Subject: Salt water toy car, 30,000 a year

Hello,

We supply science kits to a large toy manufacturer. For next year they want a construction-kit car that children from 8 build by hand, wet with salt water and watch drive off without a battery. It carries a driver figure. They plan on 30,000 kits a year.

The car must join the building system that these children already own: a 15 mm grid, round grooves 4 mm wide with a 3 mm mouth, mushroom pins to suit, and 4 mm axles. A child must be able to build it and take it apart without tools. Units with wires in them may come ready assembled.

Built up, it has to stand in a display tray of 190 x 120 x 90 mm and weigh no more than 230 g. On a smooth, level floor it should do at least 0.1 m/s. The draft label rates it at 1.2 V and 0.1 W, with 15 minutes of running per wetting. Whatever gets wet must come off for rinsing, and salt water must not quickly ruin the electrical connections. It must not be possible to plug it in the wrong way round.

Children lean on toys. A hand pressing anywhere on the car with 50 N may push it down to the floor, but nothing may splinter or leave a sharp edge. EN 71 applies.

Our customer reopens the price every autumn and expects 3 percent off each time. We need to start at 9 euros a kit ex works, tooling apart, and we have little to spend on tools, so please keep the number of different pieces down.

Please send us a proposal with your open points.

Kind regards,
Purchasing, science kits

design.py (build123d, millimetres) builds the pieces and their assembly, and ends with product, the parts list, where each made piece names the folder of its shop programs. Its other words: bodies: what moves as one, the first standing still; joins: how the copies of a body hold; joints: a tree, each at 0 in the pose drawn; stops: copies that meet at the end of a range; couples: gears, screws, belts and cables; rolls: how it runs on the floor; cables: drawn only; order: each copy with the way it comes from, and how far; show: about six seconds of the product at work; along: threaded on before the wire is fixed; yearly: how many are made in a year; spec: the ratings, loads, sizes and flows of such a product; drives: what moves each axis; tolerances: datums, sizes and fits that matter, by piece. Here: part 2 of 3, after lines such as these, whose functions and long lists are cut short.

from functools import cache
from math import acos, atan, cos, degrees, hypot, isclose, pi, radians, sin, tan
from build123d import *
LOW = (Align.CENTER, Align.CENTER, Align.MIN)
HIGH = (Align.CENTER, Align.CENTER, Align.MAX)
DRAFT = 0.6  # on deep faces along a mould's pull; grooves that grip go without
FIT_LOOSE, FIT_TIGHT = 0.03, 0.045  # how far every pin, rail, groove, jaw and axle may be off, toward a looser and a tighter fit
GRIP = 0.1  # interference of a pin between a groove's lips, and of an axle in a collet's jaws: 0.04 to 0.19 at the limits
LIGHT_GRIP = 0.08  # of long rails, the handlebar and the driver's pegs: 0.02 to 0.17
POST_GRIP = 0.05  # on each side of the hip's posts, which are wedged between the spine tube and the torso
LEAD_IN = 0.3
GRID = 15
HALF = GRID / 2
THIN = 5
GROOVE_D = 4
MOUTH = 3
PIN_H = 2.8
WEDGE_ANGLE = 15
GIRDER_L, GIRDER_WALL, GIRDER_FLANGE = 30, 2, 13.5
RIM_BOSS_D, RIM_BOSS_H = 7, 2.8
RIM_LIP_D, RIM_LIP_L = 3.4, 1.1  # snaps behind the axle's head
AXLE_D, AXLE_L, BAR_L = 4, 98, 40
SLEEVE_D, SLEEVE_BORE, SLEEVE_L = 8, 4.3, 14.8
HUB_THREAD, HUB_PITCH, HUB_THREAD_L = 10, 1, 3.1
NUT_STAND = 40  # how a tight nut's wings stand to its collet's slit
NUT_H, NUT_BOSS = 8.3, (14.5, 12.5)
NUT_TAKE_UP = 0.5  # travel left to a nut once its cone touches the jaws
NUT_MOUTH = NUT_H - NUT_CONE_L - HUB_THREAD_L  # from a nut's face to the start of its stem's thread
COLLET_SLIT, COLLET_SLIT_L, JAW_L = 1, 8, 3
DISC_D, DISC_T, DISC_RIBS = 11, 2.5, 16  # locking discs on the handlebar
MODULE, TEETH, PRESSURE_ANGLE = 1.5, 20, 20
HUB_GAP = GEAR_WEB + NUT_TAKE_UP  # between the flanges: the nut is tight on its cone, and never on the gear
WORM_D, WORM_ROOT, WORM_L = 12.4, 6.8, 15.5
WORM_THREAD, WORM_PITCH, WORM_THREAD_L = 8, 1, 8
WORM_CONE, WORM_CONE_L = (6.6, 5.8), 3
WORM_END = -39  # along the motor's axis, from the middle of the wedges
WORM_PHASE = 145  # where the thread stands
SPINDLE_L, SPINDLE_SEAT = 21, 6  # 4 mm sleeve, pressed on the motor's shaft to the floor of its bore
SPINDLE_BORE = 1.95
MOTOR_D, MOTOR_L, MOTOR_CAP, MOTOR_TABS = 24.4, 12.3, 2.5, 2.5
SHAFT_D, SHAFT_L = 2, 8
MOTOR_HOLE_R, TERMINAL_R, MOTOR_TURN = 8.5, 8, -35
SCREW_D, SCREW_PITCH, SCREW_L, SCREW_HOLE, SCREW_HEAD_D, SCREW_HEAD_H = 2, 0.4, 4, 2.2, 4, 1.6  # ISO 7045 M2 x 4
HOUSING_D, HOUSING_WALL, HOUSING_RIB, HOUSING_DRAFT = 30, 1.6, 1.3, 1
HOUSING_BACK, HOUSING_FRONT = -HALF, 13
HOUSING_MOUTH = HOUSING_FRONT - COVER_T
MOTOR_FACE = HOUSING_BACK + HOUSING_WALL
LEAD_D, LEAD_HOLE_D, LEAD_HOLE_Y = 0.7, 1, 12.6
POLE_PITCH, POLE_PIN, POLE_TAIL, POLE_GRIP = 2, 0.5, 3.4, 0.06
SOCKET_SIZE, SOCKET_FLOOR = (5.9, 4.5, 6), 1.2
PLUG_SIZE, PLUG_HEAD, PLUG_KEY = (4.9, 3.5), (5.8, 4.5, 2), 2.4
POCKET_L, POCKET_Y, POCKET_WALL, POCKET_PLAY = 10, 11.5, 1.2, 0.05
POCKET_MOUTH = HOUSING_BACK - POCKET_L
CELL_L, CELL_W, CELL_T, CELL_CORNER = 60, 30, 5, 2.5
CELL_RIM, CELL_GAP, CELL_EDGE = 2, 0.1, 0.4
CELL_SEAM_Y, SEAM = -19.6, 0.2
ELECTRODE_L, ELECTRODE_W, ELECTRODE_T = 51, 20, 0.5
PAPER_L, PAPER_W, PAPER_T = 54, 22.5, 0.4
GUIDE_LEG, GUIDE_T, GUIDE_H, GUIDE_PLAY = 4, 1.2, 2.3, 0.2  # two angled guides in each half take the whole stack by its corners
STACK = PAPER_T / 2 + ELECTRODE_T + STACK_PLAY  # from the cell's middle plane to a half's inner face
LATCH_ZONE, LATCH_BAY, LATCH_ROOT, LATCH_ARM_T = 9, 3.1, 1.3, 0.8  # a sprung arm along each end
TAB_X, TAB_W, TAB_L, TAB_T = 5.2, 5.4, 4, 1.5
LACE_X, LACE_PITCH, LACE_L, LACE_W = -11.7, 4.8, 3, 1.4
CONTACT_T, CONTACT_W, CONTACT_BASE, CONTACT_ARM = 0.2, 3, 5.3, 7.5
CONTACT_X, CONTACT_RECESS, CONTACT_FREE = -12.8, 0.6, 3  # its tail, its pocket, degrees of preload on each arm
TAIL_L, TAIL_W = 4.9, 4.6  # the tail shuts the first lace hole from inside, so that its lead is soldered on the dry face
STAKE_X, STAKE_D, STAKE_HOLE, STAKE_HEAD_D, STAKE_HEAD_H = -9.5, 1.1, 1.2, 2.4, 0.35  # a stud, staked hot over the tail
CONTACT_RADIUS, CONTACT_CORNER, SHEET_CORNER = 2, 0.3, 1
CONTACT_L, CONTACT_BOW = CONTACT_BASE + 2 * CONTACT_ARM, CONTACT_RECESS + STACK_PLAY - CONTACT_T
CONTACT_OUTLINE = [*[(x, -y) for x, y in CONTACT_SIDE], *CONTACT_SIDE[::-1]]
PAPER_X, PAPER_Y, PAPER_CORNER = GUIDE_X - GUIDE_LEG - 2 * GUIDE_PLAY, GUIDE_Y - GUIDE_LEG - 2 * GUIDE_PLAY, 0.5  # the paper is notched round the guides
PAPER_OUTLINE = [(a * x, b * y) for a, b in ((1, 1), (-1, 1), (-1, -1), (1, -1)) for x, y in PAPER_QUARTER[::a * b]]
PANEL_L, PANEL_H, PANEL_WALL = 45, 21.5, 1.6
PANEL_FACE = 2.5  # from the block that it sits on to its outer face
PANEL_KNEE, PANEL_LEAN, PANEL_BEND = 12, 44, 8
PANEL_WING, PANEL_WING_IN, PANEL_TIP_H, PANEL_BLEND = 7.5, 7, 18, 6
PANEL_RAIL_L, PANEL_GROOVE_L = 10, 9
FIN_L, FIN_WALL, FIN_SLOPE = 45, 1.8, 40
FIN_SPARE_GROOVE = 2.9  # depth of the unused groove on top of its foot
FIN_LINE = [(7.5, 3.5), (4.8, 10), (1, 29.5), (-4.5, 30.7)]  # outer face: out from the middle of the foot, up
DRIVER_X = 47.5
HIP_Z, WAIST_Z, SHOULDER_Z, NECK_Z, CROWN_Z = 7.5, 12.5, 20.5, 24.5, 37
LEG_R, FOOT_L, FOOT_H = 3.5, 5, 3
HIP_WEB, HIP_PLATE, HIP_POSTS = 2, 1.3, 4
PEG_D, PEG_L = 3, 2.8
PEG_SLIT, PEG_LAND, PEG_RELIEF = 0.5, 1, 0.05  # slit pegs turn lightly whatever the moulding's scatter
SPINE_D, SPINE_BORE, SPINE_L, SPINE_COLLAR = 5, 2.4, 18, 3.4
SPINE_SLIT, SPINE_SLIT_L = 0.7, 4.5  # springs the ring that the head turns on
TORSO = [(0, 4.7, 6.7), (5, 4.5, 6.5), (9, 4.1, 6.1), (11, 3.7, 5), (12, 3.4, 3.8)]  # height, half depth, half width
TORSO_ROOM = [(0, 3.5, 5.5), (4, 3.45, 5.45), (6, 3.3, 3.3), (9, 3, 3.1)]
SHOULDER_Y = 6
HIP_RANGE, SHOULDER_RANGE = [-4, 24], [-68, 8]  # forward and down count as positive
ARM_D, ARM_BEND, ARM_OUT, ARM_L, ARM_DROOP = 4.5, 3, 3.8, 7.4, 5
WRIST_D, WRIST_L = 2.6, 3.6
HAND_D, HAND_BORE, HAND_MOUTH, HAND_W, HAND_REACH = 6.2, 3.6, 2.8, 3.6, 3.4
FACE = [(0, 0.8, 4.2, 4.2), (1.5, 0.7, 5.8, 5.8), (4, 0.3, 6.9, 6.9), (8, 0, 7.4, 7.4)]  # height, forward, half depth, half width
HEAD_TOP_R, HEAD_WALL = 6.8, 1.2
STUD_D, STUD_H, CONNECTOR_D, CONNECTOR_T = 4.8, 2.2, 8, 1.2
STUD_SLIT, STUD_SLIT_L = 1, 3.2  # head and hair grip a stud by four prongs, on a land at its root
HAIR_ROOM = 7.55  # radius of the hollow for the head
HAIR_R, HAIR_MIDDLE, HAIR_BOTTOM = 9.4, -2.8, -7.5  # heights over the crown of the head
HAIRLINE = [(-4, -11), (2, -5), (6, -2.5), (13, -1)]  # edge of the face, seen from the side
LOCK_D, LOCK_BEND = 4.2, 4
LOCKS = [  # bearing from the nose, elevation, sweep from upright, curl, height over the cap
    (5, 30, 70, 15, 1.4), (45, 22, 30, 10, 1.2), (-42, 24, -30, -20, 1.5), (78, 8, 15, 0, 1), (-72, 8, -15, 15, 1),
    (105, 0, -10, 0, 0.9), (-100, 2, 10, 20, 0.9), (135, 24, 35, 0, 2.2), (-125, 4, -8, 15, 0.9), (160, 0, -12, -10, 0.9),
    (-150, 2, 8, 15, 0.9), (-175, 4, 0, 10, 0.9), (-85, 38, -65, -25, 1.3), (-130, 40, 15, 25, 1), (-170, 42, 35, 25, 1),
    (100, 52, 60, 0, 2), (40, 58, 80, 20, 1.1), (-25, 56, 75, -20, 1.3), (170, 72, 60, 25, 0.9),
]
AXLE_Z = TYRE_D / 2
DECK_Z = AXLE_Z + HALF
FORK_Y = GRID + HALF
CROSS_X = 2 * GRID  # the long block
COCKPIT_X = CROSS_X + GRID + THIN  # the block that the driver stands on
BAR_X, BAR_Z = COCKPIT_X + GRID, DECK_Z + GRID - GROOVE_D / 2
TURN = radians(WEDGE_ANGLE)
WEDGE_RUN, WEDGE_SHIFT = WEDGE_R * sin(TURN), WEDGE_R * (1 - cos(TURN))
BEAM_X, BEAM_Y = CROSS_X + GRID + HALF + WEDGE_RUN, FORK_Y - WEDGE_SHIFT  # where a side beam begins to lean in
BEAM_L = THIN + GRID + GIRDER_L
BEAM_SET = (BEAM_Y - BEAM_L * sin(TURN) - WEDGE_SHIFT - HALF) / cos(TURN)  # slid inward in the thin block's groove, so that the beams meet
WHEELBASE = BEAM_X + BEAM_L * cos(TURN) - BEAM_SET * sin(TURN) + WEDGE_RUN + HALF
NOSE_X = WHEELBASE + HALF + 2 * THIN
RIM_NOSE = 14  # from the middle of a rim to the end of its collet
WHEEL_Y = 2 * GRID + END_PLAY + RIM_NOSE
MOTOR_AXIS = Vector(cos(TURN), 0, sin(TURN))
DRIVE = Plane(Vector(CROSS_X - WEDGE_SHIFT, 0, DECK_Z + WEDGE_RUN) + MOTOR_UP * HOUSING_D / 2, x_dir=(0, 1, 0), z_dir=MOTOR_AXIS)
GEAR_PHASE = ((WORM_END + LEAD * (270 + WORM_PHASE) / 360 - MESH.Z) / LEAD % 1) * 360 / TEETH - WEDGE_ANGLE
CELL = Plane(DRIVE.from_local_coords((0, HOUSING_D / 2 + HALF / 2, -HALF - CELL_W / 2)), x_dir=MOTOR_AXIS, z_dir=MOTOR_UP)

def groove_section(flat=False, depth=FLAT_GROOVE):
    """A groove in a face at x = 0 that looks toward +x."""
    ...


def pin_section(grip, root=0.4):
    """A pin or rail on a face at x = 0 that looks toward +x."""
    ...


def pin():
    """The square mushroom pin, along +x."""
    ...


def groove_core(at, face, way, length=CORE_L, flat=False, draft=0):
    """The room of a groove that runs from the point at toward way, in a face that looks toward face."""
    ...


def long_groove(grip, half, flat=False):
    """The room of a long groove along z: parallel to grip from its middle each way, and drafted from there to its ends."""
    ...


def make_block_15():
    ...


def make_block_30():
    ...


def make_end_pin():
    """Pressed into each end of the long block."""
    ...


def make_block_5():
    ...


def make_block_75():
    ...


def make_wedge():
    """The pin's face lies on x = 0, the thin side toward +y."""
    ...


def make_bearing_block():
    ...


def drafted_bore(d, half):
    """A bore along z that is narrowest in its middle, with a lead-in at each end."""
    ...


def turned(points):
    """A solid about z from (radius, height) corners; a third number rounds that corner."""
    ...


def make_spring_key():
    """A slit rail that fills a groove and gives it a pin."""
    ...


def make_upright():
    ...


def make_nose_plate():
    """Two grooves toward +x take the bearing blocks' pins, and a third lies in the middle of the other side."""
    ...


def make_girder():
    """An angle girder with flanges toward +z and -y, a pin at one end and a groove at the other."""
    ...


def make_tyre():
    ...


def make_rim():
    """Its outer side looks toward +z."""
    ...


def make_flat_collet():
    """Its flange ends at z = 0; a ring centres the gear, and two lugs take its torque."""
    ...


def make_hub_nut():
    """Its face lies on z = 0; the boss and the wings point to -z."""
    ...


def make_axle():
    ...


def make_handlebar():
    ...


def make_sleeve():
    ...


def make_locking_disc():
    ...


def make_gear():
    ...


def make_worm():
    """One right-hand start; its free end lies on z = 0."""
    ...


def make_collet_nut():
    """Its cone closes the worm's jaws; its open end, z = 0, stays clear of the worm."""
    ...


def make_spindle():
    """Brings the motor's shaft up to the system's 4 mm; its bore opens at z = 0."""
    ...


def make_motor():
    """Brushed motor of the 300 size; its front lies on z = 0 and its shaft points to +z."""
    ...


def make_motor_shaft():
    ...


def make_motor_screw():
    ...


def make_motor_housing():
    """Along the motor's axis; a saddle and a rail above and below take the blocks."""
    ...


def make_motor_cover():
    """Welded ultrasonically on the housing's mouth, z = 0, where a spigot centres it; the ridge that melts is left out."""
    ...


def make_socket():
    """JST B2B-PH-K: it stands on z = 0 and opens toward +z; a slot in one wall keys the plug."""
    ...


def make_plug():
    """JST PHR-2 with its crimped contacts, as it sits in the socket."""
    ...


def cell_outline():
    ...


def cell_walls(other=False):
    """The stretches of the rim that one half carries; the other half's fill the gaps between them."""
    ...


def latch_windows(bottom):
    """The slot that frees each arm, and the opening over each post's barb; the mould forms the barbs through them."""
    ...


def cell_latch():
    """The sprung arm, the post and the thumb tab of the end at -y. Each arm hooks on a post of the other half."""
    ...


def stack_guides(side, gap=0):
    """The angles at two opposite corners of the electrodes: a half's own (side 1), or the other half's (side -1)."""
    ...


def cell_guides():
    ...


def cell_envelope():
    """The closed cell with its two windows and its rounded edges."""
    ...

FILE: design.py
def make_cell_half(staked=True):
    """The upper half as it lies; the lower one is the same piece turned about y. Before the contact is staked, its stud is straight."""
    under, tail = CELL_T / 2 - TAB_T, STACK + CONTACT_RECESS - CONTACT_T
    head = (STAKE_HEAD_D / 2, STAKE_HEAD_H) if staked else (STAKE_D / 2, STAKE_HEAD_H * (STAKE_HEAD_D / STAKE_D) ** 2)
    with BuildPart() as half:
        with BuildSketch(Plane.XY.offset(STACK)):
            add(cell_outline())
            add(cell_walls(other=True), mode=Mode.SUBTRACT)
            with Locations(*[(LACE_X, -k * LACE_PITCH) for k in range(3)]):  # the lead is laced through these against pull
                SlotOverall(LACE_L, LACE_W, rotation=90, mode=Mode.SUBTRACT)
        extrude(amount=CELL_T / 2 - STACK)
        with BuildSketch(Plane.XY.offset(STACK)):
            with GridLocations(0, CELL_L, 1, 2):
                Rectangle(2 * LATCH_ZONE, 2 * LATCH_BAY)
        extrude(amount=under - STACK, mode=Mode.SUBTRACT)
        with BuildSketch(Plane.XY.offset(STACK)):  # room for the contact, and for the lead under its second bar
            with Locations((CELL_RIM - CELL_W / 2, 0)):
                Rectangle(CONTACT_L + 2 * LEAD_IN, TAIL_W + 2 * CELL_GAP, align=(Align.MIN, Align.CENTER))
            with Locations((LACE_X, -1.5 * LACE_PITCH)):
                Rectangle(LACE_W, LACE_PITCH)
        extrude(amount=CONTACT_RECESS, mode=Mode.SUBTRACT)
        with BuildSketch(Plane.XY.offset(STACK)):  # the other half's guides end in these pockets
            add(stack_guides(-1, 1.5 * CELL_GAP))
        extrude(amount=GUIDE_H - 2 * STACK + CELL_GAP, mode=Mode.SUBTRACT)
        extrude(cell_walls(), amount=CELL_T / 2)
        extrude(cell_walls(), amount=-CELL_T / 2, taper=2 * DRAFT)
        add(cell_envelope(), mode=Mode.INTERSECT)
        with Locations((-CELL_W / 2, CELL_SEAM_Y)):
            Box(2 * SEAM, 2 * SEAM, CELL_T, rotation=(0, 0, 45), mode=Mode.SUBTRACT)
        add(cell_guides())
        with Locations((STAKE_X, 0, tail)):
            Cylinder(STAKE_D / 2, CONTACT_T, align=LOW)
            Cylinder(*head, align=HIGH)
        with PolarLocations(0, 2):
            add(cell_latch())
        add(latch_windows(under), mode=Mode.SUBTRACT)
        with PolarLocations(CELL_W / 2, 1, start_angle=180):
            add(pin())
    return half.part


def make_electrode():
    with BuildPart() as electrode:
        with BuildSketch():
            RectangleRounded(ELECTRODE_W, ELECTRODE_L, SHEET_CORNER)
        extrude(amount=ELECTRODE_T)
    return electrode.part


def make_separator():
    with BuildPart() as paper:
        with BuildSketch() as outline:
            Polygon(*PAPER_OUTLINE, align=None)
            fillet(outline.vertices(), PAPER_CORNER)
        extrude(amount=PAPER_T)
    return paper.part


def make_contact():
    """A bow: its tail, z = 0 to CONTACT_T, and its tip bear on the pocket's floor, and its crown on the electrode."""
    line = [(0, 0), (CONTACT_BASE, 0), (CONTACT_BASE + CONTACT_ARM, -CONTACT_BOW), (CONTACT_L, 0)]
    with BuildPart() as contact:
        with BuildSketch(Plane.XZ) as side:
            Polygon(*line, *[(x, z + CONTACT_T) for x, z in line[::-1]], align=None)
            for (x, z), radii in ((line[1], (0, CONTACT_T)), (line[2], (CONTACT_T, 0))):
                for lift, more in zip((0, CONTACT_T), radii):
                    fillet(side.vertices().sort_by_distance((x, z + lift, 0))[0], CONTACT_RADIUS + more)
        extrude(amount=TAIL_W, both=True)
        with BuildSketch() as outline:
            Polygon(*CONTACT_OUTLINE, align=None)
            fillet(outline.vertices(), CONTACT_CORNER)
            with Locations((STAKE_X - CONTACT_X, 0)):
                Circle(STAKE_HOLE / 2, mode=Mode.SUBTRACT)
        extrude(amount=CELL_T, both=True, mode=Mode.INTERSECT)
    return contact.part


# ---------------------------------------------------------------- body panels

PANEL_INNER = PANEL_FACE - PANEL_WALL
PANEL_UP = Vector(0, cos(radians(PANEL_LEAN)), -sin(radians(PANEL_LEAN)))  # along the leaning part
PANEL_IN = Vector(0, -sin(radians(PANEL_LEAN)), -cos(radians(PANEL_LEAN)))
PANEL_INNER_KNEE = Vector(0, PANEL_KNEE - PANEL_WALL * tan(radians(PANEL_LEAN / 2)), PANEL_INNER)
PANEL_TOP = Vector(0, PANEL_KNEE, PANEL_FACE) + PANEL_UP * ((PANEL_H - PANEL_KNEE) / PANEL_UP.Y)


def panel_sweep(corners, bends, blend=0):
    """A section in y and z, run along the panel and swept in over both wings; bends: {corner: radius}; blend: where the wings begin."""
    with BuildSketch(Plane.YZ.offset(PANEL_L / 2)) as section:
        Polygon(*corners, align=None)
        for k, radius in bends.items():
            fillet(section.vertices().sort_by_distance((*corners[k], 0))[0], radius)
    with BuildPart() as body:
        extrude(section.sketch, amount=hypot(PANEL_WING, PANEL_WING_IN), dir=(PANEL_WING, 0, -PANEL_WING_IN))
        mirror(about=Plane.YZ)
        extrude(section.sketch, amount=PANEL_L, dir=(-1, 0, 0))
        if blend:
            creases = body.edges().filter_by(Plane.YZ).filter_by(lambda edge: isclose(abs(edge.center().X), PANEL_L / 2) and edge.length > 2 * PANEL_WALL)
            fillet(creases, blend)
    return body.part


def panel_cores():
    """The rooms of the two grooves in the upright part."""
    return [groove_core((x, PANEL_GROOVE_L, PANEL_INNER - PIN_H), (0, 0, -1), (0, -1, 0), GRID, flat=True, draft=DRAFT) for x in (GRID, -GRID)]


def make_panel():
    """Smooth toward +z and ribbed behind; it stands on y = 0 and seats on z = 0."""
    top, lip = PANEL_TOP, PANEL_TOP + PANEL_IN * PANEL_WALL
    corners = [(0, PANEL_INNER), (PANEL_INNER_KNEE.Y, PANEL_INNER), (lip.Y, lip.Z), (top.Y, top.Z), (PANEL_KNEE, PANEL_FACE), (0, PANEL_FACE)]
    groove_rib = [(-3.8, -0.3), (3.8, -0.3), (2.6, PIN_H), (-2.6, PIN_H)]
    middle_rib = [(-2.4, -0.3), (2.4, -0.3), (2.2, PIN_H), (1.2, PIN_H), (0, 0.6), (-1.2, PIN_H), (-2.2, PIN_H)]  # a forked rail
    channel = [(-MOUTH / 2, 0), (MOUTH / 2, 0), (MOUTH / 2 + 0.2, PIN_H + 0.1), (-MOUTH / 2 - 0.2, PIN_H + 0.1)]
    with BuildPart() as panel:
        add(panel_sweep(corners, {1: PANEL_BEND - PANEL_WALL, 4: PANEL_BEND}, PANEL_BLEND))
        with BuildSketch():  # the wings' top edges fall away
            tip = PANEL_L / 2 + PANEL_WING
            Polygon((PANEL_L / 2, PANEL_H), (tip, PANEL_TIP_H), (tip + 1, PANEL_TIP_H), (tip + 1, PANEL_H + 1), (PANEL_L / 2, PANEL_H + 1), align=None)
            mirror(about=Plane.YZ)
        extrude(amount=2 * GRID, both=True, mode=Mode.SUBTRACT)
        for x, rib, start in ((GRID, groove_rib, 0), (-GRID, groove_rib, 0), (0, middle_rib, PANEL_RAIL_L)):
            knee = PANEL_INNER_KNEE + Vector(x, 0, 0)
            with BuildSketch(Plane(knee, x_dir=(1, 0, 0), z_dir=(0, 1, 0))):
                Polygon(*rib, align=None)
            extrude(amount=knee.Y - start, dir=(0, -1, 0))
            with BuildSketch(Plane(knee, x_dir=(1, 0, 0), z_dir=PANEL_UP)):
                Polygon(*rib, align=None)
            extrude(amount=(lip - PANEL_INNER_KNEE).length, dir=PANEL_UP)
        with BuildSketch():  # cross ribs, on which it seats
            with Locations((0, PANEL_RAIL_L / 2 + 0.5)):
                with GridLocations(GRID + 1, PANEL_RAIL_L / 2, 2, 2):
                    Rectangle(HALF + 1, 1)
        extrude(amount=PANEL_INNER + 0.2)
        with BuildSketch(Plane((0, PANEL_RAIL_L, 0), x_dir=(0, 0, -1), z_dir=(0, -1, 0))):  # the rail that holds it
            add(pin_section(LIGHT_GRIP))
            Rectangle(PANEL_FACE - 1, 9, align=(Align.MAX, Align.CENTER))
        extrude(amount=PANEL_RAIL_L)
        add(panel_cores(), mode=Mode.SUBTRACT)
        for x in (GRID, -GRID):  # the grooves of the leaning part are open channels
            with BuildSketch(Plane(lip + Vector(x, 0, 0), x_dir=(1, 0, 0), z_dir=PANEL_UP)):
                Polygon(*channel, align=None)
            extrude(amount=PANEL_GROOVE_L, dir=-PANEL_UP, mode=Mode.SUBTRACT)
    return panel.part


def fin_rake():
    """What is cut off behind the raked rear edge of a tail fin."""
    rise = FIN_L * tan(radians(FIN_SLOPE))
    with BuildPart() as rake:
        with BuildSketch(Plane.ZY):
            Polygon((-FIN_L / 2, HALF), (FIN_L / 2, HALF + rise), (-FIN_L / 2, HALF + rise), align=None)
        extrude(amount=GRID, both=True)
    return rake.part


def fin_groove():
    """The groove under a fin's foot; it grips all three keys alike."""
    return Rot(0, 0, -90) * long_groove(GRID + GROOVE_D / 2, FIN_L / 2, flat=True)


def make_left_fin():
    """Along z, which points forward; its foot is grooved like the 7.5 block and stands on y = 0."""
    inner = [(x - FIN_WALL * a, y - FIN_WALL * b) for (x, y), (a, b) in zip(FIN_LINE[:0:-1], ((0.2, 1), (0.85, 0.85), (1, 0.2)))]
    with BuildPart() as fin:
        with BuildSketch() as section:
            Polygon((-HALF, 0), (HALF, 0), *FIN_LINE, *inner, (inner[-1][0] + 0.4, HALF), (-HALF, HALF), align=None)
            for corner, radius in ((FIN_LINE[2], 5), (inner[1], 5 - FIN_WALL), (FIN_LINE[1], 12)):
                fillet(section.vertices().sort_by_distance((*corner, 0))[0], radius)
            with Locations(Location((-HALF, HALF / 2), 180)):
                add(groove_section(), mode=Mode.SUBTRACT)
            with Locations(Location((0, HALF), 90)):
                add(groove_section(flat=True, depth=FIN_SPARE_GROOVE), mode=Mode.SUBTRACT)
        extrude(amount=FIN_L / 2, both=True, taper=DRAFT)
        add(fin_groove(), mode=Mode.SUBTRACT)
        with BuildSketch():  # the seam along its foot
            with Locations(FIN_LINE[0]):
                Rectangle(2 * SEAM, 2 * SEAM, rotation=45)
        extrude(amount=FIN_L / 2, both=True, taper=-DRAFT, mode=Mode.SUBTRACT)
        add(fin_rake(), mode=Mode.SUBTRACT)
        with BuildSketch(Plane.XY.offset(FIN_L / 2), Plane.XY.offset(-FIN_L / 2)):
            with Locations((4.4, HALF / 2)):
                SlotOverall(5, 2.2, rotation=100)
        extrude(amount=GRID, both=True, taper=DRAFT, mode=Mode.SUBTRACT)
    return fin.part


def make_right_fin():
    with BuildPart() as fin:
        add(make_left_fin().mirror(Plane.YZ))
    return fin.part


# ---------------------------------------------------------------- driver

def ovals(rows, ruled=False):
    """A loft through ellipses: (height, [forward,] half depth, half width)."""
    with BuildPart() as body:
        for z, *forward, depth, width in rows:
            with BuildSketch(Plane((sum(forward), 0, z))):
                Ellipse(width, depth, rotation=90)
        loft(ruled=ruled)
    return body.part


def sprung_peg(d, length):
    """Along +z, for a hole of diameter d: two prongs that rub on a land at their tips."""
    r, neck, land = (d + LIGHT_GRIP) / 2, d / 2 - PEG_RELIEF, length - LEAD_IN - PEG_LAND
    with BuildPart() as peg:
        add(turned([(0, 0), (neck, 0), (neck, land - 0.3), (r, land), (r, length - LEAD_IN), (r - LEAD_IN, length), (0, length)]))
        with Locations((0, 0, 0.2)):
            Box(PEG_SLIT, 2 * d, length, align=LOW, mode=Mode.SUBTRACT)
    return peg.part


def make_left_leg():
    """Its hip hole lies on the z axis; its inner side lies on z = 0, and its sole toward -y."""
    width = HALF + LIGHT_GRIP / 2 - HIP_WEB / 2
    with BuildPart() as leg:
        with BuildSketch() as side:
            Polygon((-LEG_R, 0), (-LEG_R, -HIP_Z), (FOOT_L, -HIP_Z), (FOOT_L, FOOT_H - HIP_Z), (LEG_R - 0.3, FOOT_H + 1 - HIP_Z), (LEG_R, 0), align=None)
            fillet(side.vertices().sort_by_distance((FOOT_L, FOOT_H - HIP_Z, 0))[0], 1.5)
            Circle(LEG_R)
        extrude(amount=-width, taper=DRAFT)
        chamfer(leg.faces().sort_by(Axis.Z)[0].edges(), 0.6)
        with BuildSketch():
            Circle(PEG_D / 2)
        extrude(amount=-PEG_L - 0.2, mode=Mode.SUBTRACT)
        with BuildSketch():
            with Locations((0, 3.1 - HIP_Z)):
                RectangleRounded(4.4, 3.6, 0.6)
        extrude(amount=1.4 - width, taper=DRAFT, mode=Mode.SUBTRACT)
    return leg.part


def make_right_leg():
    with BuildPart() as leg:
        add(make_left_leg().mirror(Plane.XY))
    return leg.part


def make_hip():
    """Its plate ends at the waist, z = 0; four posts hold the spine tube and the torso."""
    _, depth, width = TORSO[0]
    axis = HIP_Z - WAIST_Z
    with BuildPart() as hip:
        with BuildSketch():
            Ellipse(depth, width)
        extrude(amount=-HIP_PLATE)
        with BuildSketch(Plane.YZ):
            Polygon((0, -HIP_PLATE), (HALF, 0.15 - HIP_PLATE), (HALF, 0), (-HALF, 0), (-HALF, 0.15 - HIP_PLATE), align=None)
        extrude(amount=HALF, both=True, mode=Mode.INTERSECT)
        with BuildSketch(Plane.XZ):
            with Locations((0, axis)):
                Circle(LEG_R - 0.3)
                Rectangle(2 * LEG_R - 0.6, -axis - 0.5, align=(Align.CENTER, Align.MIN))
        extrude(amount=HIP_WEB / 2, both=True)
        with Locations(*[Plane((0, side * HIP_WEB / 2, axis), x_dir=(1, 0, 0), z_dir=(0, side, 0)) for side in SIDES]):
            add(sprung_peg(PEG_D, PEG_L))
        add(hip_posts())
    return hip.part


def hip_posts():
    with BuildPart() as posts:
        add(ovals([(z, depth + POST_GRIP / 2, width + POST_GRIP / 2) for z, depth, width in TORSO_ROOM[:2]], ruled=True))
        Cone((SPINE_D - POST_GRIP) / 2, SPINE_D / 2 + 0.03, HIP_POSTS, align=LOW, mode=Mode.SUBTRACT)
        for size in ((GRID, 1.2), (1.6, GRID)):
            with BuildSketch():
                Rectangle(*size)
            extrude(amount=HIP_POSTS, taper=-DRAFT, mode=Mode.SUBTRACT)
    return posts.part


def torso_room():
    with BuildPart() as room:
        add(ovals(TORSO_ROOM, ruled=True))
        Cylinder(SPINE_D / 2, NECK_Z - WAIST_Z, align=LOW)
    return room.part


def shoulder_room(side):
    """The flat and the hole that an arm turns on."""
    with BuildPart() as room:
        with Locations(Plane((0, side * SHOULDER_Y, SHOULDER_Z - WAIST_Z), z_dir=(0, side, 0))):
            Cylinder(ARM_D / 2 + 0.15, 4, align=LOW)
            Cylinder(PEG_D / 2, SHOULDER_Y - 1, align=HIGH)
    return room.part


def make_torso():
    with BuildPart() as torso:
        add(ovals(TORSO))
        add([torso_room(), shoulder_room(1), shoulder_room(-1)], mode=Mode.SUBTRACT)
    return torso.part


def make_spine_tube():
    """Along z from its foot; the collar stops under the torso's neck, and the head turns on a slit ring at the top."""
    r, collar, neck = SPINE_D / 2, TORSO_ROOM[-1][0], NECK_Z - WAIST_Z
    tight, land = r + LIGHT_GRIP / 2, SPINE_L - LEAD_IN - 1.5 * PEG_LAND
    with BuildPart() as tube:
        add(turned([(0, 0), (r - LEAD_IN, 0), (r, LEAD_IN), (r, collar - SPINE_COLLAR - 0.2), (r + 0.3, collar - SPINE_COLLAR), (r + 0.3, collar), (tight, collar),
                    (tight, neck - LEAD_IN), (r - PEG_RELIEF, neck), (r - PEG_RELIEF, land - LEAD_IN), (tight, land), (tight, SPINE_L - LEAD_IN), (r - LEAD_IN, SPINE_L), (0, SPINE_L)]))
        with Locations((0, 0, SPINE_L / 2)):
            add(spine_bore(), mode=Mode.SUBTRACT)
        with BuildSketch(Plane.XY.offset(SPINE_L - SPINE_SLIT_L)):
            Rectangle(SPINE_SLIT, 2 * SPINE_D)
        extrude(amount=SPINE_SLIT_L, taper=-2 * DRAFT, mode=Mode.SUBTRACT)
    return tube.part


def spine_bore():
    return drafted_bore(SPINE_BORE, SPINE_L / 2)


def make_arm():
    """The shoulder lies on the origin; the arm goes out along +y and bends forward along +x. It serves both sides."""
    with BuildPart() as arm:
        with BuildLine() as line:
            FilletPolyline((0, 0), (0, ARM_OUT), (ARM_L, ARM_OUT), radius=ARM_BEND)
        with BuildSketch(Plane.XZ):
            Circle(ARM_D / 2)
        sweep(path=line.line)
        with Locations(Plane.XZ):
            add(sprung_peg(PEG_D, PEG_L))
        with Locations(Plane((ARM_L, ARM_OUT, 0), z_dir=(1, 0, 0))):
            Cylinder(WRIST_D / 2, WRIST_L + 0.5, align=HIGH, mode=Mode.SUBTRACT)
    return arm.part


def make_hand():
    """The wrist lies on the origin, and the grip opens toward +x."""
    with BuildPart() as hand:
        with BuildSketch():
            with Locations((HAND_REACH, 0)):
                Circle(HAND_D / 2)
                Circle(HAND_BORE / 2, mode=Mode.SUBTRACT)
                Rectangle(HAND_D, HAND_MOUTH, align=(Align.MIN, Align.CENTER), mode=Mode.SUBTRACT)
        extrude(amount=HAND_W / 2, both=True)
        chamfer([e for e in hand.edges().filter_by(GeomType.CIRCLE) if e.radius > HAND_BORE / 2 + 0.1], 0.5)
        with Locations(Plane.YZ):
            Cylinder(WRIST_D / 2 + 0.4, 1.2, align=LOW)
        with Locations(Plane((0, 0, 0), x_dir=(0, 1, 0), z_dir=(-1, 0, 0))):
            add(sprung_peg(WRIST_D, WRIST_L))
    return hand.part


def head_room():
    """The open top of the head, round the tube that takes the neck and the connector."""
    top = CROWN_Z - NECK_Z
    tube, wall = SPINE_D / 2 + HEAD_WALL - 0.2, HEAD_TOP_R - HEAD_WALL + 0.2
    return turned([(tube + 0.15, 2.2), (wall - 1.2, 2.2), (wall - 0.2, 4.2), (wall, top), (tube, top)])


def stud_slits(mouth, way, reach):
    """Cut a socket into four prongs, from its mouth upward (1) or downward (-1)."""
    with BuildPart() as slits:
        with BuildSketch(Plane.XY.offset(mouth + way * STUD_SLIT_L)):
            Rectangle(2 * reach, STUD_SLIT)
            Rectangle(STUD_SLIT, 2 * reach)
        extrude(amount=-way * STUD_SLIT_L, taper=-DRAFT)
    return slits.part


def make_head():
    """Its chin lies on z = 0."""
    top, r = CROWN_Z - NECK_Z, FACE[-1][-1]
    neck = WAIST_Z + SPINE_L - NECK_Z
    with BuildPart() as head:
        add(ovals([*FACE, (top - 2, 0, r - 0.2, r - 0.2), (top, 0, HEAD_TOP_R, HEAD_TOP_R)]))
        add(head_room(), mode=Mode.SUBTRACT)
        add(turned([(0, 0), (SPINE_D / 2 + LEAD_IN, 0), (SPINE_D / 2, LEAD_IN), (SPINE_D / 2, neck), (0, neck)]), mode=Mode.SUBTRACT)
        add(turned([(0, top), (STUD_D / 2, top), (STUD_D / 2, top - STUD_H), (STUD_D / 2 - 0.1, neck + HEAD_WALL), (0, neck + HEAD_WALL)]), mode=Mode.SUBTRACT)
        add(stud_slits(top, -1, CONNECTOR_D / 2), mode=Mode.SUBTRACT)
    return head.part


def make_hair_connector():
    """Its flange lies on the crown of the head, z = 0. Each stud is tight only next to the flange, where the tips of the prongs come to lie."""
    r, tip, top = (STUD_D + LIGHT_GRIP) / 2, STUD_D / 2 - 2 * PEG_RELIEF, CONNECTOR_T + STUD_H
    with BuildPart() as connector:
        add(turned([(1.3, -STUD_H), (tip - LEAD_IN, -STUD_H), (tip, LEAD_IN - STUD_H), (r, -PEG_LAND), (r, 0), (CONNECTOR_D / 2, 0), (CONNECTOR_D / 2, CONNECTOR_T),
                    (r, CONNECTOR_T), (r, CONNECTOR_T + PEG_LAND), (tip, top - LEAD_IN), (tip - LEAD_IN, top), (0, top), (0, top - 1.2), (1.2, top - 1.2)]))
    return connector.part


def hair_room():
    """The hollow for the head, with the socket for the connector's stud."""
    bottom, roof, socket = HAIRLINE[0][1], CONNECTOR_T + STUD_SLIT_L, STUD_D / 2 + 0.9
    return turned([(0, bottom), (HAIR_ROOM, bottom), (HAIR_ROOM - 0.1, 0.3), (5.2, 3.2), (socket + 1, roof), (socket + 0.05, roof), (socket, CONNECTOR_T),
                   (STUD_D / 2, CONNECTOR_T), (STUD_D / 2, roof), (0, roof)])


@cache
def hair_lock():
    """A curved lock whose crest touches the origin from -x, and whose ends dive into the cap."""
    with BuildPart() as lock:
        with BuildSketch(Plane((-LOCK_D / 2 - LOCK_BEND, 0, LOCK_BEND), x_dir=(0, 0, -1), z_dir=(1, 0, 0))):
            Circle(LOCK_D / 2)
        revolve(axis=Axis((-LOCK_D / 2 - LOCK_BEND, 0, 0), (0, 1, 0)), revolution_arc=180)
    return lock.part


def make_hair():
    """A cap with swept locks, on the crown of the head at z = 0."""
    top, nape = (0, HAIR_MIDDLE + HAIR_R), (HAIR_ROOM + 1.2, HAIR_BOTTOM)
    with BuildPart() as hair:
        with BuildSketch(Plane.XZ):
            with BuildLine():
                RadiusArc(top, (HAIR_R, HAIR_MIDDLE), HAIR_R)
                Polyline((HAIR_R, HAIR_MIDDLE), nape, (0, HAIR_BOTTOM), top)
            make_face()
        revolve(axis=Axis.Z)
        for bearing, elevation, swept, curl, height in LOCKS:
            crest = Location((0, 0, HAIR_MIDDLE), (0, 0, bearing)) * Rot(0, -elevation, 0) * Pos(HAIR_R + height, 0, 0)
            with Locations(crest * Rot(swept, 0, curl)):
                add(hair_lock())
        split(bisect_by=Plane.XY.offset(HAIR_BOTTOM))
        with BuildSketch(Plane.XZ):
            Polygon(*HAIRLINE, (HAIRLINE[-1][0], HAIRLINE[0][1]), align=None)
        extrude(amount=GRID, both=True, mode=Mode.SUBTRACT)
        add(hair_room(), mode=Mode.SUBTRACT)
        add(stud_slits(CONNECTOR_T, 1, CONNECTOR_D / 2), mode=Mode.SUBTRACT)
    return hair.part


# ---------------------------------------------------------------- places

def at(x, y, z=AXLE_Z, heading=0, roll=0):
    """A block whose pin points toward heading, rolled about that pin."""
    return Location((x, y, z), (0, 0, heading)) * Rot(roll, 0, 0)


def on_beam(side, along, out=-BEAM_SET, heading=180, roll=0):
    """A place on the left (1) or right (-1) side beam."""
    return at(BEAM_X, side * BEAM_Y, heading=-side * WEDGE_ANGLE) * at(along, side * out, 0, heading, roll)


def facing(origin, x_dir, z_dir):
    return Plane(origin, x_dir=x_dir, z_dir=z_dir).location


def on_axle(x, y, side, angle=0):
    """A wheel or hub whose z points to the left (1) or right (-1), turned forward by angle."""
    return Location((x, y, AXLE_Z), (0, angle, 0)) * facing((0, 0, 0), (0, 0, 1), (0, side, 0))


def on_driver(z, y=0):
    return Location((DRIVER_X, y, DECK_Z + z))


def shoulder(side):
    return on_driver(SHOULDER_Z, side * SHOULDER_Y) * Rot(0, ARM_DROOP, 0) * Rot(90 - 90 * side, 0, 0)


def wrist(side):
    return shoulder(side) * Location((ARM_L, ARM_OUT, 0), (90, 0, 0))


SIDES = (-1, 1)  # copies run right, then left
WHEELS = [(x, side) for x in (0, WHEELBASE) for side in SIDES]
CELL_HALVES = (CELL.location, CELL.location * Rot(0, 180, 0))
MOTOR_AT = DRIVE.location * Rot(0, 0, MOTOR_TURN) * Location((0, 0, MOTOR_FACE), (0, 180, 0))
SOCKET_AT = DRIVE.location * Location((0, POCKET_Y, POCKET_MOUTH + SOCKET_SIZE[2]), (0, 180, 0))

if __name__ == "__main__":
    block_15, block_5, block_75, wedge = make_block_15(), make_block_5(), make_block_75(), make_wedge()
    bearing, key, girder, upright, end_pin = make_bearing_block(), make_spring_key(), make_girder(), make_upright(), make_end_pin()
    tyre, rim, axle, sleeve, hub_nut, disc = make_tyre(), make_rim(), make_axle(), make_sleeve(), make_hub_nut(), make_locking_disc()
    cell_half, contact, panel, arm, hand = make_cell_half(), make_contact(), make_panel(), make_arm(), make_hand()
    screw = make_motor_screw()
    assembly = Compound(children=[
        facing((CROSS_X, 0, AXLE_Z), (1, 0, 0), (0, 1, 0)) * make_block_30(),  # Block 30-1
        *[at(CROSS_X, s * GRID, heading=90 * s) * end_pin for s in SIDES],  # End pin
        *[at(CROSS_X, s * FORK_Y, heading=90 * s) * block_15 for s in SIDES],  # Block 15
        *[at(GRID, s * FORK_Y) * block_15 for s in SIDES],  # Block 15
        at(COCKPIT_X, 0, heading=180, roll=180) * block_15,  # Block 15
        at(BAR_X, 0, heading=180) * block_15,  # Block 15
        *[at(CROSS_X + GRID, s * FORK_Y, heading=180) * block_15 for s in SIDES],  # Block 15
        *[on_beam(s, THIN + HALF) * block_15 for s in SIDES],  # Block 15
        at(CROSS_X + HALF + THIN / 2, 0, heading=180, roll=90) * block_5,  # Block 5
        *[on_beam(s, THIN / 2, 0, roll=90) * block_5 for s in SIDES],  # Block 5
        *[on_beam(s, THIN + HALF, HALF + THIN / 2 - BEAM_SET, -90 * s) * block_5 for s in SIDES],  # Block 5
        at(NOSE_X - THIN / 2, 0, heading=180) * block_5,  # Block 5
        *[facing((CROSS_X, s * HALF, DECK_Z), (0, 0, -1), (0, 1, 0)) * wedge for s in SIDES],  # Wedge
        *[at(CROSS_X + GRID + HALF, s * FORK_Y, heading=180, roll=90 - 90 * s) * wedge for s in SIDES],  # Wedge
        *[on_beam(s, BEAM_L, roll=90 + 90 * s) * wedge for s in SIDES],  # Wedge
        *[on_beam(s, BEAM_L - GIRDER_L / 2, roll=-45 - 45 * s) * girder for s in SIDES],  # Girder
        *[at(0, s * FORK_Y, roll=90) * bearing for s in SIDES],  # Bearing block
        *[at(WHEELBASE, s * HALF, heading=180, roll=90) * bearing for s in SIDES],  # Bearing block
        at(WHEELBASE + HALF + THIN / 2, 0, heading=180) * make_nose_plate(),  # Nose plate-1
        *[at(COCKPIT_X, s * (HALF + THIN / 2), DECK_Z, -90 * s, 90) * upright for s in SIDES],  # Upright plate
        *[facing((x, s * FORK_Y, DECK_Z), (0, 0, 1), (1, 0, 0)) * key for x in (0, GRID) for s in SIDES],  # Spring key

        *[facing((CROSS_X, s * FORK_Y, DECK_Z), (0, 0, 1), (0, 1, 0)) * key for s in SIDES],  # Spring key
        facing((BAR_X, 0, DECK_Z), (0, 0, -1), (0, 1, 0)) * key,  # Spring key
        facing((BAR_X, 0, DECK_Z + HALF), (0, 0, 1), (0, 1, 0)) * block_75,  # Block 7.5
        DRIVE.location * facing((0, HOUSING_D / 2 + HALF / 2, 0), (0, 0, 1), (1, 0, 0)) * block_75,  # Block 7.5
        Location((BAR_X, 0, BAR_Z), (0, 90, 0)) * make_handlebar(),  # Handlebar-1
        *[Location((BAR_X, s * (HALF + DISC_T / 2), BAR_Z), (90, 0, 0)) * disc for s in SIDES],  # Locking disc
        DRIVE.location * make_motor_housing(),  # Motor housing-1
        DRIVE.location * Pos(0, 0, HOUSING_MOUTH) * make_motor_cover(),  # Motor cover-1
        SOCKET_AT * make_socket(),  # Socket-1
        SOCKET_AT * make_plug(),  # Plug-1
        MOTOR_AT * make_motor(),  # Motor-1
        MOTOR_AT * make_motor_shaft(),  # Motor shaft-1
        MOTOR_AT * Pos(0, 0, SHAFT_L - SPINDLE_SEAT) * make_spindle(),  # Spindle-1
        *[MOTOR_AT * Pos(s * MOTOR_HOLE_R, 0, HOUSING_WALL) * screw for s in SIDES],  # Motor screw
        DRIVE.location * Location((0, 0, WORM_END), (0, 0, -WORM_PHASE)) * make_worm(),  # Worm-1
        DRIVE.location * Location((0, 0, WORM_END + WORM_L + NUT_TAKE_UP), (0, 0, 360 * NUT_TAKE_UP / WORM_PITCH - WORM_PHASE)) * make_collet_nut(),  # Collet nut-1
        *[Location((x, 0, AXLE_Z)) * axle for x in (0, WHEELBASE)],  # Axle
        on_axle(0, 0, 1, GEAR_PHASE) * make_gear(),  # Gear-1
        on_axle(0, HUB_GAP / 2, 1, GEAR_PHASE) * make_flat_collet(),  # Flat collet-1
        on_axle(0, -HUB_GAP / 2, 1, GEAR_PHASE + NUT_STAND) * hub_nut,  # Hub nut-1
        on_axle(0, WHEEL_Y - RIM_NOSE + NUT_H, 1, NUT_STAND) * hub_nut,  # Hub nut-2
        *[on_axle(x, s * WHEEL_Y, s) * rim for x, s in WHEELS],  # Rim
        *[on_axle(x, s * WHEEL_Y, s) * tyre for x, s in WHEELS],  # Tyre
        *[on_axle(WHEELBASE, s * (GRID + SLEEVE_L / 2 + 0.2), s) * sleeve for s in SIDES],  # Sleeve
        *[half * cell_half for half in CELL_HALVES],  # Cell half
        *[half * Pos(CONTACT_X, 0, STACK + CONTACT_RECESS - CONTACT_T) * contact for half in CELL_HALVES],  # Contact
        CELL_HALVES[0] * Pos(0, 0, PAPER_T / 2) * make_electrode(),  # Anode-1
        CELL_HALVES[1] * Pos(0, 0, PAPER_T / 2) * make_electrode(),  # Cathode-1
        CELL_HALVES[0] * Pos(0, 0, -PAPER_T / 2) * make_separator(),  # Separator-1
        *[on_beam(s, THIN + HALF, HALF + THIN - BEAM_SET, 90 + 90 * s, 90) * panel for s in SIDES],  # Panel
        *[facing((NOSE_X, 0, AXLE_Z), (0, s, 0), (1, 0, 0)) * panel for s in SIDES],  # Panel
        facing((GRID, -FORK_Y, DECK_Z), (0, 1, 0), (1, 0, 0)) * make_right_fin(),  # Right fin-1
        facing((GRID, FORK_Y, DECK_Z), (0, 1, 0), (1, 0, 0)) * make_left_fin(),  # Left fin-1
        on_driver(HIP_Z, -HIP_WEB / 2) * Rot(90, 0, 0) * make_right_leg(),  # Right leg-1
        on_driver(HIP_Z, HIP_WEB / 2) * Rot(90, 0, 0) * make_left_leg(),  # Left leg-1
        on_driver(WAIST_Z) * make_hip(),  # Hip-1
        on_driver(WAIST_Z) * make_spine_tube(),  # Spine tube-1
        on_driver(WAIST_Z) * make_torso(),  # Torso-1
        *[shoulder(s) * arm for s in SIDES],  # Arm
        *[wrist(s) * hand for s in SIDES],  # Hand
        on_driver(NECK_Z) * make_head(),  # Head-1
        on_driver(CROWN_Z) * make_hair_connector(),  # Hair connector-1
        on_driver(CROWN_Z) * make_hair(),  # Hair-1
    ])

RED, BLACK, WHITE, BLUE = "#d8242f plastic", "#303032 plastic", "#e6e6e2 plastic", "#3f8af0 plastic"
SKIN, JACKET, JEANS = "#f0c4a8 plastic", "#808184 plastic", "#5a9bd0 plastic"
RED_LEAD, BLACK_LEAD = "#d0203a plastic", "black plastic"
MOTOR = "small brushed DC motor 300, 3 V, 3500 rpm"


def made(folder, material, finish, **more):
    return {"folder": folder, "material": material, "finish": finish, **more}


def thread(male, d, pitch, z0, z1):
    return [{"male": male, "d": d, "pitch": pitch, "from": [0, 0, z0], "to": [0, 0, z1]}]


def hub_thread(male, seat):
    return thread(male, HUB_THREAD, HUB_PITCH, seat - NUT_MOUTH, seat - NUT_MOUTH - HUB_THREAD_L)


def held_close(shafts=(), holes=()):
    """Round faces that grip, each named by a point on it."""
    bands = ((shafts, [-FIT_LOOSE, FIT_TIGHT]), (holes, [-FIT_TIGHT, FIT_LOOSE]))
    return {"features": [{"at": list(point), "size": band} for points, band in bands for point in points]}


def faces_at(r, *angles):
    """Faces of a block that stand r from its middle; each looks along its own +x."""
    return [Rot(0, 0, angle) * Pos(r, 0, 0) for angle in angles]


def on_pins(*faces):
    """A point on each of the two rounds of a pin's head."""
    r = (GROOVE_D + GRIP) / 2
    return [(face * Pos(GROOVE_D / 2, y, z)).position for face in faces for y, z in ((r, 0), (0, r))]


def on_rails(*faces):
    return [(face * Pos(GROOVE_D / 2, (GROOVE_D + LIGHT_GRIP) / 2, 0)).position for face in faces]


def in_grooves(*faces):
    return [(face * Pos(-GROOVE_D / 2, GROOVE_D / 2, 0)).position for face in faces]


def in_jaws(z):
    return (0, (AXLE_D - GRIP) / 2, z)


def step(copies, way=None, travel=25):
    copies = [copies] if isinstance(copies, str) else copies
    return {"put": copies, "from": list(way), "travel": travel} if way else {"put": copies}


def screwed(copy, way, place, lead):
    return {**step(copy, way, 12), "lead": lead, "at": list(place)}


def pair(name, first, way, travel=25):
    """The right and the left copy; way is the left one's, and the right one's is its mirror image."""
    return [step(f"{name}-{first + k}", (way[0], side * way[1], way[2]), travel) for k, side in enumerate(SIDES)]


def pressed(*chain):
    """Each copy is pressed into or onto the next."""
    return [[a, b, "press"] for a, b in zip(chain, chain[1:])]


def hinge(name, on, moves, place, axis, **more):
    return {"name": name, "type": "hinge", "on": on, "moves": moves, "at": list(place), "axis": list(axis), **more}


def along(place, *points):
    """Points of a lead and its directions there, from a piece's coordinates."""
    plane = Plane(place)
    return [["frame", list(plane.from_local_coords(p)), list((plane.from_local_coords(d) - plane.origin).normalized())] for p, d in points]


def laced(half):
    """From the contact's tail over and under the bars of a cell half."""
    over, under = CELL_T / 2 + 0.6 * LEAD_D, STACK + CONTACT_RECESS - 0.6 * LEAD_D
    return along(half, ((LACE_X, 0.4, STACK + CONTACT_RECESS + 0.2), (0, -1, 0.9)), ((LACE_X, -LACE_PITCH / 2, over), (0, -1, 0)),
                 ((LACE_X, -1.5 * LACE_PITCH, under), (0, -1, 0)), ((LACE_X, -2 * LACE_PITCH, (over + under) / 2), (0, -1, 0.9)))


def into_plug(side):
    return [((side * POLE_PITCH / 2, POCKET_Y, POCKET_MOUTH - back), (0, 0, 1)) for back in (PLUG_HEAD[2] + 1, 0)]


def from_socket(side):
    """From the socket's tail through the housing's back wall and along the can."""
    x = side * POLE_PITCH / 2
    return [((x, POCKET_Y + POLE_PIN, HOUSING_BACK - 2.5), (0, 0.2, 1)), *[((x, LEAD_HOLE_Y, z), (0, 0, 1)) for z in (HOUSING_BACK, MOTOR_FACE + MOTOR_L - 1)]]


def on_terminal(side):
    return along(MOTOR_AT, ((-side * TERMINAL_R, 1.2, MOTOR_FACE - TERMINAL_Z), (0, -1, 0)))


UP, DOWN, LEFT, RIGHT, AHEAD, BEHIND = (0, 0, 1), (0, 0, -1), (0, 1, 0), (0, -1, 0), (1, 0, 0), (-1, 0, 0)
OUTWARD = (sin(TURN), cos(TURN), 0)  # square to the left beam
FOREARM = (cos(radians(ARM_DROOP)), 0, -sin(radians(ARM_DROOP)))
TERMINAL_Z = MOTOR_FACE + MOTOR_L + MOTOR_TABS - 0.6

product = {
    "name": "Salt water powered toy car",
    "yearly": 30000,
    "pieces": {
        "Block 30": made("block_30", "PA6", BLACK),
        "End pin": made("end_pin", "PA6", BLACK),
        "Block 15": made("block_15", "PA6", BLACK),
        "Block 5": made("block_5", "PA6", BLACK),
        "Block 7.5": made("block_75", "PA6", RED),
        "Wedge": made("wedge", "PA6", RED),
        "Girder": made("girder", "PA6", BLACK),
        "Bearing block": made("bearing_block", "PA6", RED),
        "Nose plate": made("nose_plate", "PA6", RED),
        "Upright plate": made("upright", "PA6", RED),
        "Spring key": made("spring_key", "acetal (POM)", RED),
        "Handlebar": made("handlebar", "acetal (POM)", BLACK),
        "Locking disc": made("locking_disc", "PA6", BLACK),
        "Motor housing": made("motor_housing", "ABS", RED),
        "Motor cover": made("motor_cover", "ABS", RED),
        "Motor": {"bought": MOTOR, "material": "steel", "finish": "zinc steel", "grams": 21.6, "threads": [
            {"male": False, "d": SCREW_D, "pitch": SCREW_PITCH, "from": [s * MOTOR_HOLE_R, 0, 0], "to": [s * MOTOR_HOLE_R, 0, -3]} for s in SIDES]},
        "Motor screw": {"bought": "ISO7045 M2x4", "material": "stainless steel 304", "finish": "steel"},  # with a nylon patch against shaking loose
        "Motor shaft": {"bought": MOTOR, "material": "steel", "finish": "steel", "grams": 0.24},
        "Socket": {"bought": "socket JST B2B-PH-K, 2 poles, 2 A", "material": "PA6", "finish": "white plastic", "grams": 0.1},
        "Plug": {"bought": "plug JST PHR-2 with crimped contacts, 2 poles, 2 A", "material": "PA6", "finish": "white plastic", "grams": 0.1},
        "Spindle": made("spindle", "acetal (POM)", BLACK),
        "Worm": made("worm", "PA6", RED, threads=thread(True, WORM_THREAD, WORM_PITCH, WORM_L, WORM_L + WORM_THREAD_L - NUT_TAKE_UP)),
        "Collet nut": made("collet_nut", "PA6", RED, threads=thread(False, WORM_THREAD, WORM_PITCH, 0, WORM_THREAD_L - NUT_TAKE_UP)),
        "Axle": made("axle", "acetal (POM)", BLACK),
        "Gear": made("gear", "acetal (POM)", BLACK),
        "Flat collet": made("flat_collet", "PA6", RED, threads=hub_thread(True, -HUB_GAP)),
        "Hub nut": made("hub_nut", "PA6", RED, threads=hub_thread(False, -NUT_TAKE_UP)),
        "Rim": made("rim", "PA6", "#b6b6b8 plastic", threads=hub_thread(True, NUT_H - RIM_NOSE)),
        "Tyre": made("tyre", "TPE", "#454547 rubber"),
        "Sleeve": made("sleeve", "PA6", RED),
        "Cell half": made("cell_half", "acetal (POM)", BLUE, set=True),
        "Contact": made("contact", "phosphor bronze", "nickel", flexible=True),
        "Anode": {"bought": "magnesium AZ31 electrode plate 51 x 20 x 0.5, deburred", "material": "magnesium AZ31", "finish": "grey magnesium", "grams": 0.9},
        "Cathode": {"bought": "carbon air electrode 51 x 20 x 0.5", "material": "carbon", "finish": "black", "grams": 0.6},
        "Separator": made("separator", "card", "white paper"),  # absorbent fleece paper, cut like card
        "Panel": made("panel", "ABS", WHITE),
        "Right fin": made("right_fin", "ABS", WHITE),
        "Left fin": made("left_fin", "ABS", WHITE),
        "Right leg": made("right_leg", "ABS", JEANS),
        "Left leg": made("left_leg", "ABS", JEANS),
        "Hip": made("hip", "ABS", JEANS),
        "Spine tube": made("spine_tube", "ABS", SKIN),
        "Torso": made("torso", "ABS", JACKET),
        "Arm": made("arm", "ABS", JACKET),
        "Hand": made("hand", "ABS", SKIN),
        "Head": made("head", "ABS", SKIN),
        "Hair connector": made("hair_connector", "ABS", "#f08cc0 plastic"),
        "Hair": made("hair", "ABS", "#a8914c plastic"),
    },
    "tolerances": {
        "Block 30": held_close(holes=in_grooves(*faces_at(HALF, 0, 90, 180, 270))),
        "End pin": held_close(on_pins(Location())),
        "Block 15": held_close(on_pins(*faces_at(HALF, 0)), in_grooves(*faces_at(HALF, 90, 180, 270), facing((HALF / 2, 0, HALF), UP, AHEAD))),
        "Block 5": held_close(on_pins(*faces_at(THIN / 2, 0)), in_grooves(*faces_at(THIN / 2, 180))),
        "Block 7.5": held_close(holes=in_grooves(*faces_at(HALF, 0, 180), *faces_at(HALF / 2, 90, 270))),
        "Wedge": held_close(on_pins(Location()), in_grooves(Location((-WEDGE_RUN, WEDGE_SHIFT), 180 - WEDGE_ANGLE))),
        "Girder": held_close(on_pins(*faces_at(GIRDER_L / 2, 0)), in_grooves(*faces_at(GIRDER_L / 2, 180))),
        "Bearing block": held_close(on_pins(*faces_at(HALF, 0, 180)), in_grooves(*[facing((HALF / 2, s * HALF, 0), (0, s, 0), AHEAD) for s in SIDES])),
        "Nose plate": held_close(holes=in_grooves(*[Pos(THIN / 2, s * HALF) for s in SIDES], *faces_at(THIN / 2, 180))),
        "Upright plate": held_close(on_pins(Pos(THIN / 2, -HALF))),
        "Spring key": held_close(on_pins(Location()) + on_rails(*faces_at(0, 180))),
        "Motor housing": held_close(on_rails(*[facing((0, s * HOUSING_D / 2, 0), (0, s, 0), AHEAD) for s in SIDES])),
        "Cell half": held_close(on_pins(*faces_at(CELL_W / 2, 180))),
        "Panel": held_close(on_rails(facing((0, PANEL_RAIL_L / 2, 0), DOWN, LEFT))),
        "Right fin": held_close(holes=in_grooves(*faces_at(0, 270))),
        "Left fin": held_close(holes=in_grooves(*faces_at(0, 270))),
        "Axle": held_close([(0, GRID, AXLE_D / 2)]),
        "Rim": held_close(holes=[in_jaws(JAW_L / 2 - RIM_NOSE), (0, RIM_LIP_D / 2, RIM_BOSS_H - RIM_LIP_L / 2)]),
        "Flat collet": held_close(holes=[in_jaws(JAW_L / 2 - HUB_GAP - NUT_H)]),
        "Worm": held_close(holes=[in_jaws(WORM_L + WORM_THREAD_L + WORM_CONE_L - JAW_L / 2)]),
        "Handlebar": held_close([(0, 0, (AXLE_D + LIGHT_GRIP) / 2)]),
        "Locking disc": held_close(holes=[(0, AXLE_D / 2, 0)]),
        "Spindle": held_close([(AXLE_D / 2, 0, SPINDLE_L / 2)], [(SPINDLE_BORE / 2, 0, SPINDLE_SEAT / 2)]),
        "Hair connector": held_close([((STUD_D + LIGHT_GRIP) / 2, 0, z) for z in (-PEG_LAND / 2, CONNECTOR_T + PEG_LAND / 2)]),
    },
    "bodies": {
        "frame": [],
        "rear axle": ["Axle-1", "Gear-1", "Flat collet-1", "Hub nut-1", "Hub nut-2", "Rim-1", "Rim-2", "Tyre-1", "Tyre-2"],
        "front axle": ["Axle-2", "Sleeve-1", "Sleeve-2", "Rim-3", "Rim-4", "Tyre-3", "Tyre-4"],  # the sleeves are loose on it
        "rotor": ["Motor shaft-1", "Spindle-1", "Worm-1", "Collet nut-1"],
        "trunk": ["Hip-1", "Spine tube-1", "Torso-1"],
        "head": ["Head-1", "Hair connector-1", "Hair-1"],
        "right arm": ["Arm-1"], "left arm": ["Arm-2"], "right hand": ["Hand-1"], "left hand": ["Hand-2"],
    },
    "joins": [
        # A block's pin or rail is not driven in: it slides by hand along the next one's groove, and holds there by friction
        *[join for k in (1, 2) for join in (
            *pressed("Block 30-1", f"End pin-{k}", f"Block 15-{k}", f"Block 15-{k + 2}", f"Bearing block-{k}", f"Spring key-{k}"),
            *pressed(f"Block 15-{k + 2}", f"Spring key-{k + 2}"),
            *[[f"Spring key-{k + n}", ("Right fin-1", "Left fin-1")[k - 1], "press"] for n in (0, 2, 4)],
            *pressed(f"Spring key-{k + 4}", f"Block 15-{k}", f"Block 15-{k + 6}", f"Wedge-{k + 2}", f"Block 5-{k + 1}", f"Block 15-{k + 8}",
                     f"Girder-{k}", f"Wedge-{k + 4}", f"Bearing block-{k + 2}", "Nose plate-1"),
            *pressed(f"Block 15-{k + 8}", f"Block 5-{k + 3}", f"Panel-{k}"),
            *pressed("Block 30-1", f"Wedge-{k}", "Motor housing-1"),
            *pressed("Block 15-5", f"Upright plate-{k}"),
            *pressed("Block 5-6", f"Panel-{k + 2}"),
            *pressed("Handlebar-1", f"Locking disc-{k}"),
            [f"Cell half-{k}", f"Contact-{k}", "stake"],
            [("Right leg-1", "Left leg-1")[k - 1], "Block 15-5", "rests"],  # he stands there, and the two uprights pinch his legs
        )],
        *pressed("Block 30-1", "Block 5-1", "Block 15-5", "Block 15-6", "Spring key-7", "Block 7.5-1", "Handlebar-1"),
        *pressed("Nose plate-1", "Block 5-6"),
        *pressed("Motor housing-1", "Block 7.5-2", "Cell half-2"),
        ["Motor cover-1", "Motor housing-1", "weld"],
        ["Socket-1", "Motor housing-1", "glue"],  # with epoxy, which also pots its tails
        *pressed("Plug-1", "Socket-1"),
        ["Cell half-1", "Cell half-2", "snap"],
        *pressed("Motor shaft-1", "Spindle-1"),
        # The slit jaws slide on by hand; a nut then clamps those of the worm, the flat collet and the left rear rim
        *pressed("Worm-1", "Spindle-1"), *pressed("Flat collet-1", "Axle-1"),
        *pressed("Rim-1", "Axle-1", "Rim-2"), *pressed("Rim-3", "Axle-2", "Rim-4"),
        *[[f"Axle-{(k + 1) // 2}", f"Rim-{k}", "snap"] for k in (1, 2, 3, 4)],
        *[[f"Tyre-{k}", f"Rim-{k}", "press"] for k in (1, 2, 3, 4)],  # stretched over the rim
        *pressed("Spine tube-1", "Hip-1", "Torso-1"), *pressed("Head-1", "Hair connector-1", "Hair-1"),
    ],
    "joints": [
        hinge("rear axle", "frame", "rear axle", (0, 0, AXLE_Z), LEFT),
        hinge("front axle", "frame", "front axle", (WHEELBASE, 0, AXLE_Z), LEFT),
        hinge("motor", "frame", "rotor", MOTOR_AT.position, MOTOR_AXIS),
        # Hips and shoulders have the ranges that the car leaves them; out of the car they turn further
        hinge("hips", "frame", "trunk", on_driver(HIP_Z).position, LEFT, range=HIP_RANGE, holds_by=["Hip-1", "Right leg-1"],
              after={"right shoulder": -40, "left shoulder": -40}),
        hinge("neck", "trunk", "head", on_driver(NECK_Z).position, UP, holds_by=["Head-1", "Spine tube-1"],
              lifts_off=True),  # friction keeps the head on, and a hand pulls it off
        *[joint for k, (side, name) in enumerate(zip(SIDES, ("right", "left")), 1) for joint in (
            hinge(f"{name} shoulder", "trunk", f"{name} arm", shoulder(side).position, LEFT, range=SHOULDER_RANGE, holds_by=[f"Arm-{k}", "Torso-1"]),
            hinge(f"{name} wrist", f"{name} arm", f"{name} hand", wrist(side).position, FOREARM, holds_by=[f"Hand-{k}", f"Arm-{k}"]),
        )],
    ],
    "stops": [
        {"joint": "hips", "at": HIP_RANGE[0], "between": ["Hair-1", "Motor cover-1"]},
        *[{"joint": f"{name} shoulder", "at": end, "between": [f"Hand-{k}", other]}
          for k, name in enumerate(("right", "left"), 1) for end, other in zip(SHOULDER_RANGE, ("Hair-1", f"Upright plate-{k}"))],
    ],
    "couples": [{"follows": "rear axle", "drive": "motor", "ratio": -1 / TEETH, "between": ["Gear-1", "Worm-1"]}],
    "rolls": {"along": [1, 0, 0], "wheels": [["rear axle", "Tyre-1"], ["front axle", "Tyre-3"]], "driven_by": "rear axle"},
    # At the cell's 1.2 V the motor idles at 1260 rpm and stalls at 0.86 mN m. The worm passes 39 %: 6.7 mN m at the rear axle.
    # A level floor asks for 1.6 mN m there, and the car runs at 0.13 m/s on 50 mA.
    "drives": [{"joint": "motor", "by": ["Motor-1", "Motor shaft-1"], "rated": 0.0004, "peak": 0.00086, "speed": 5000}],
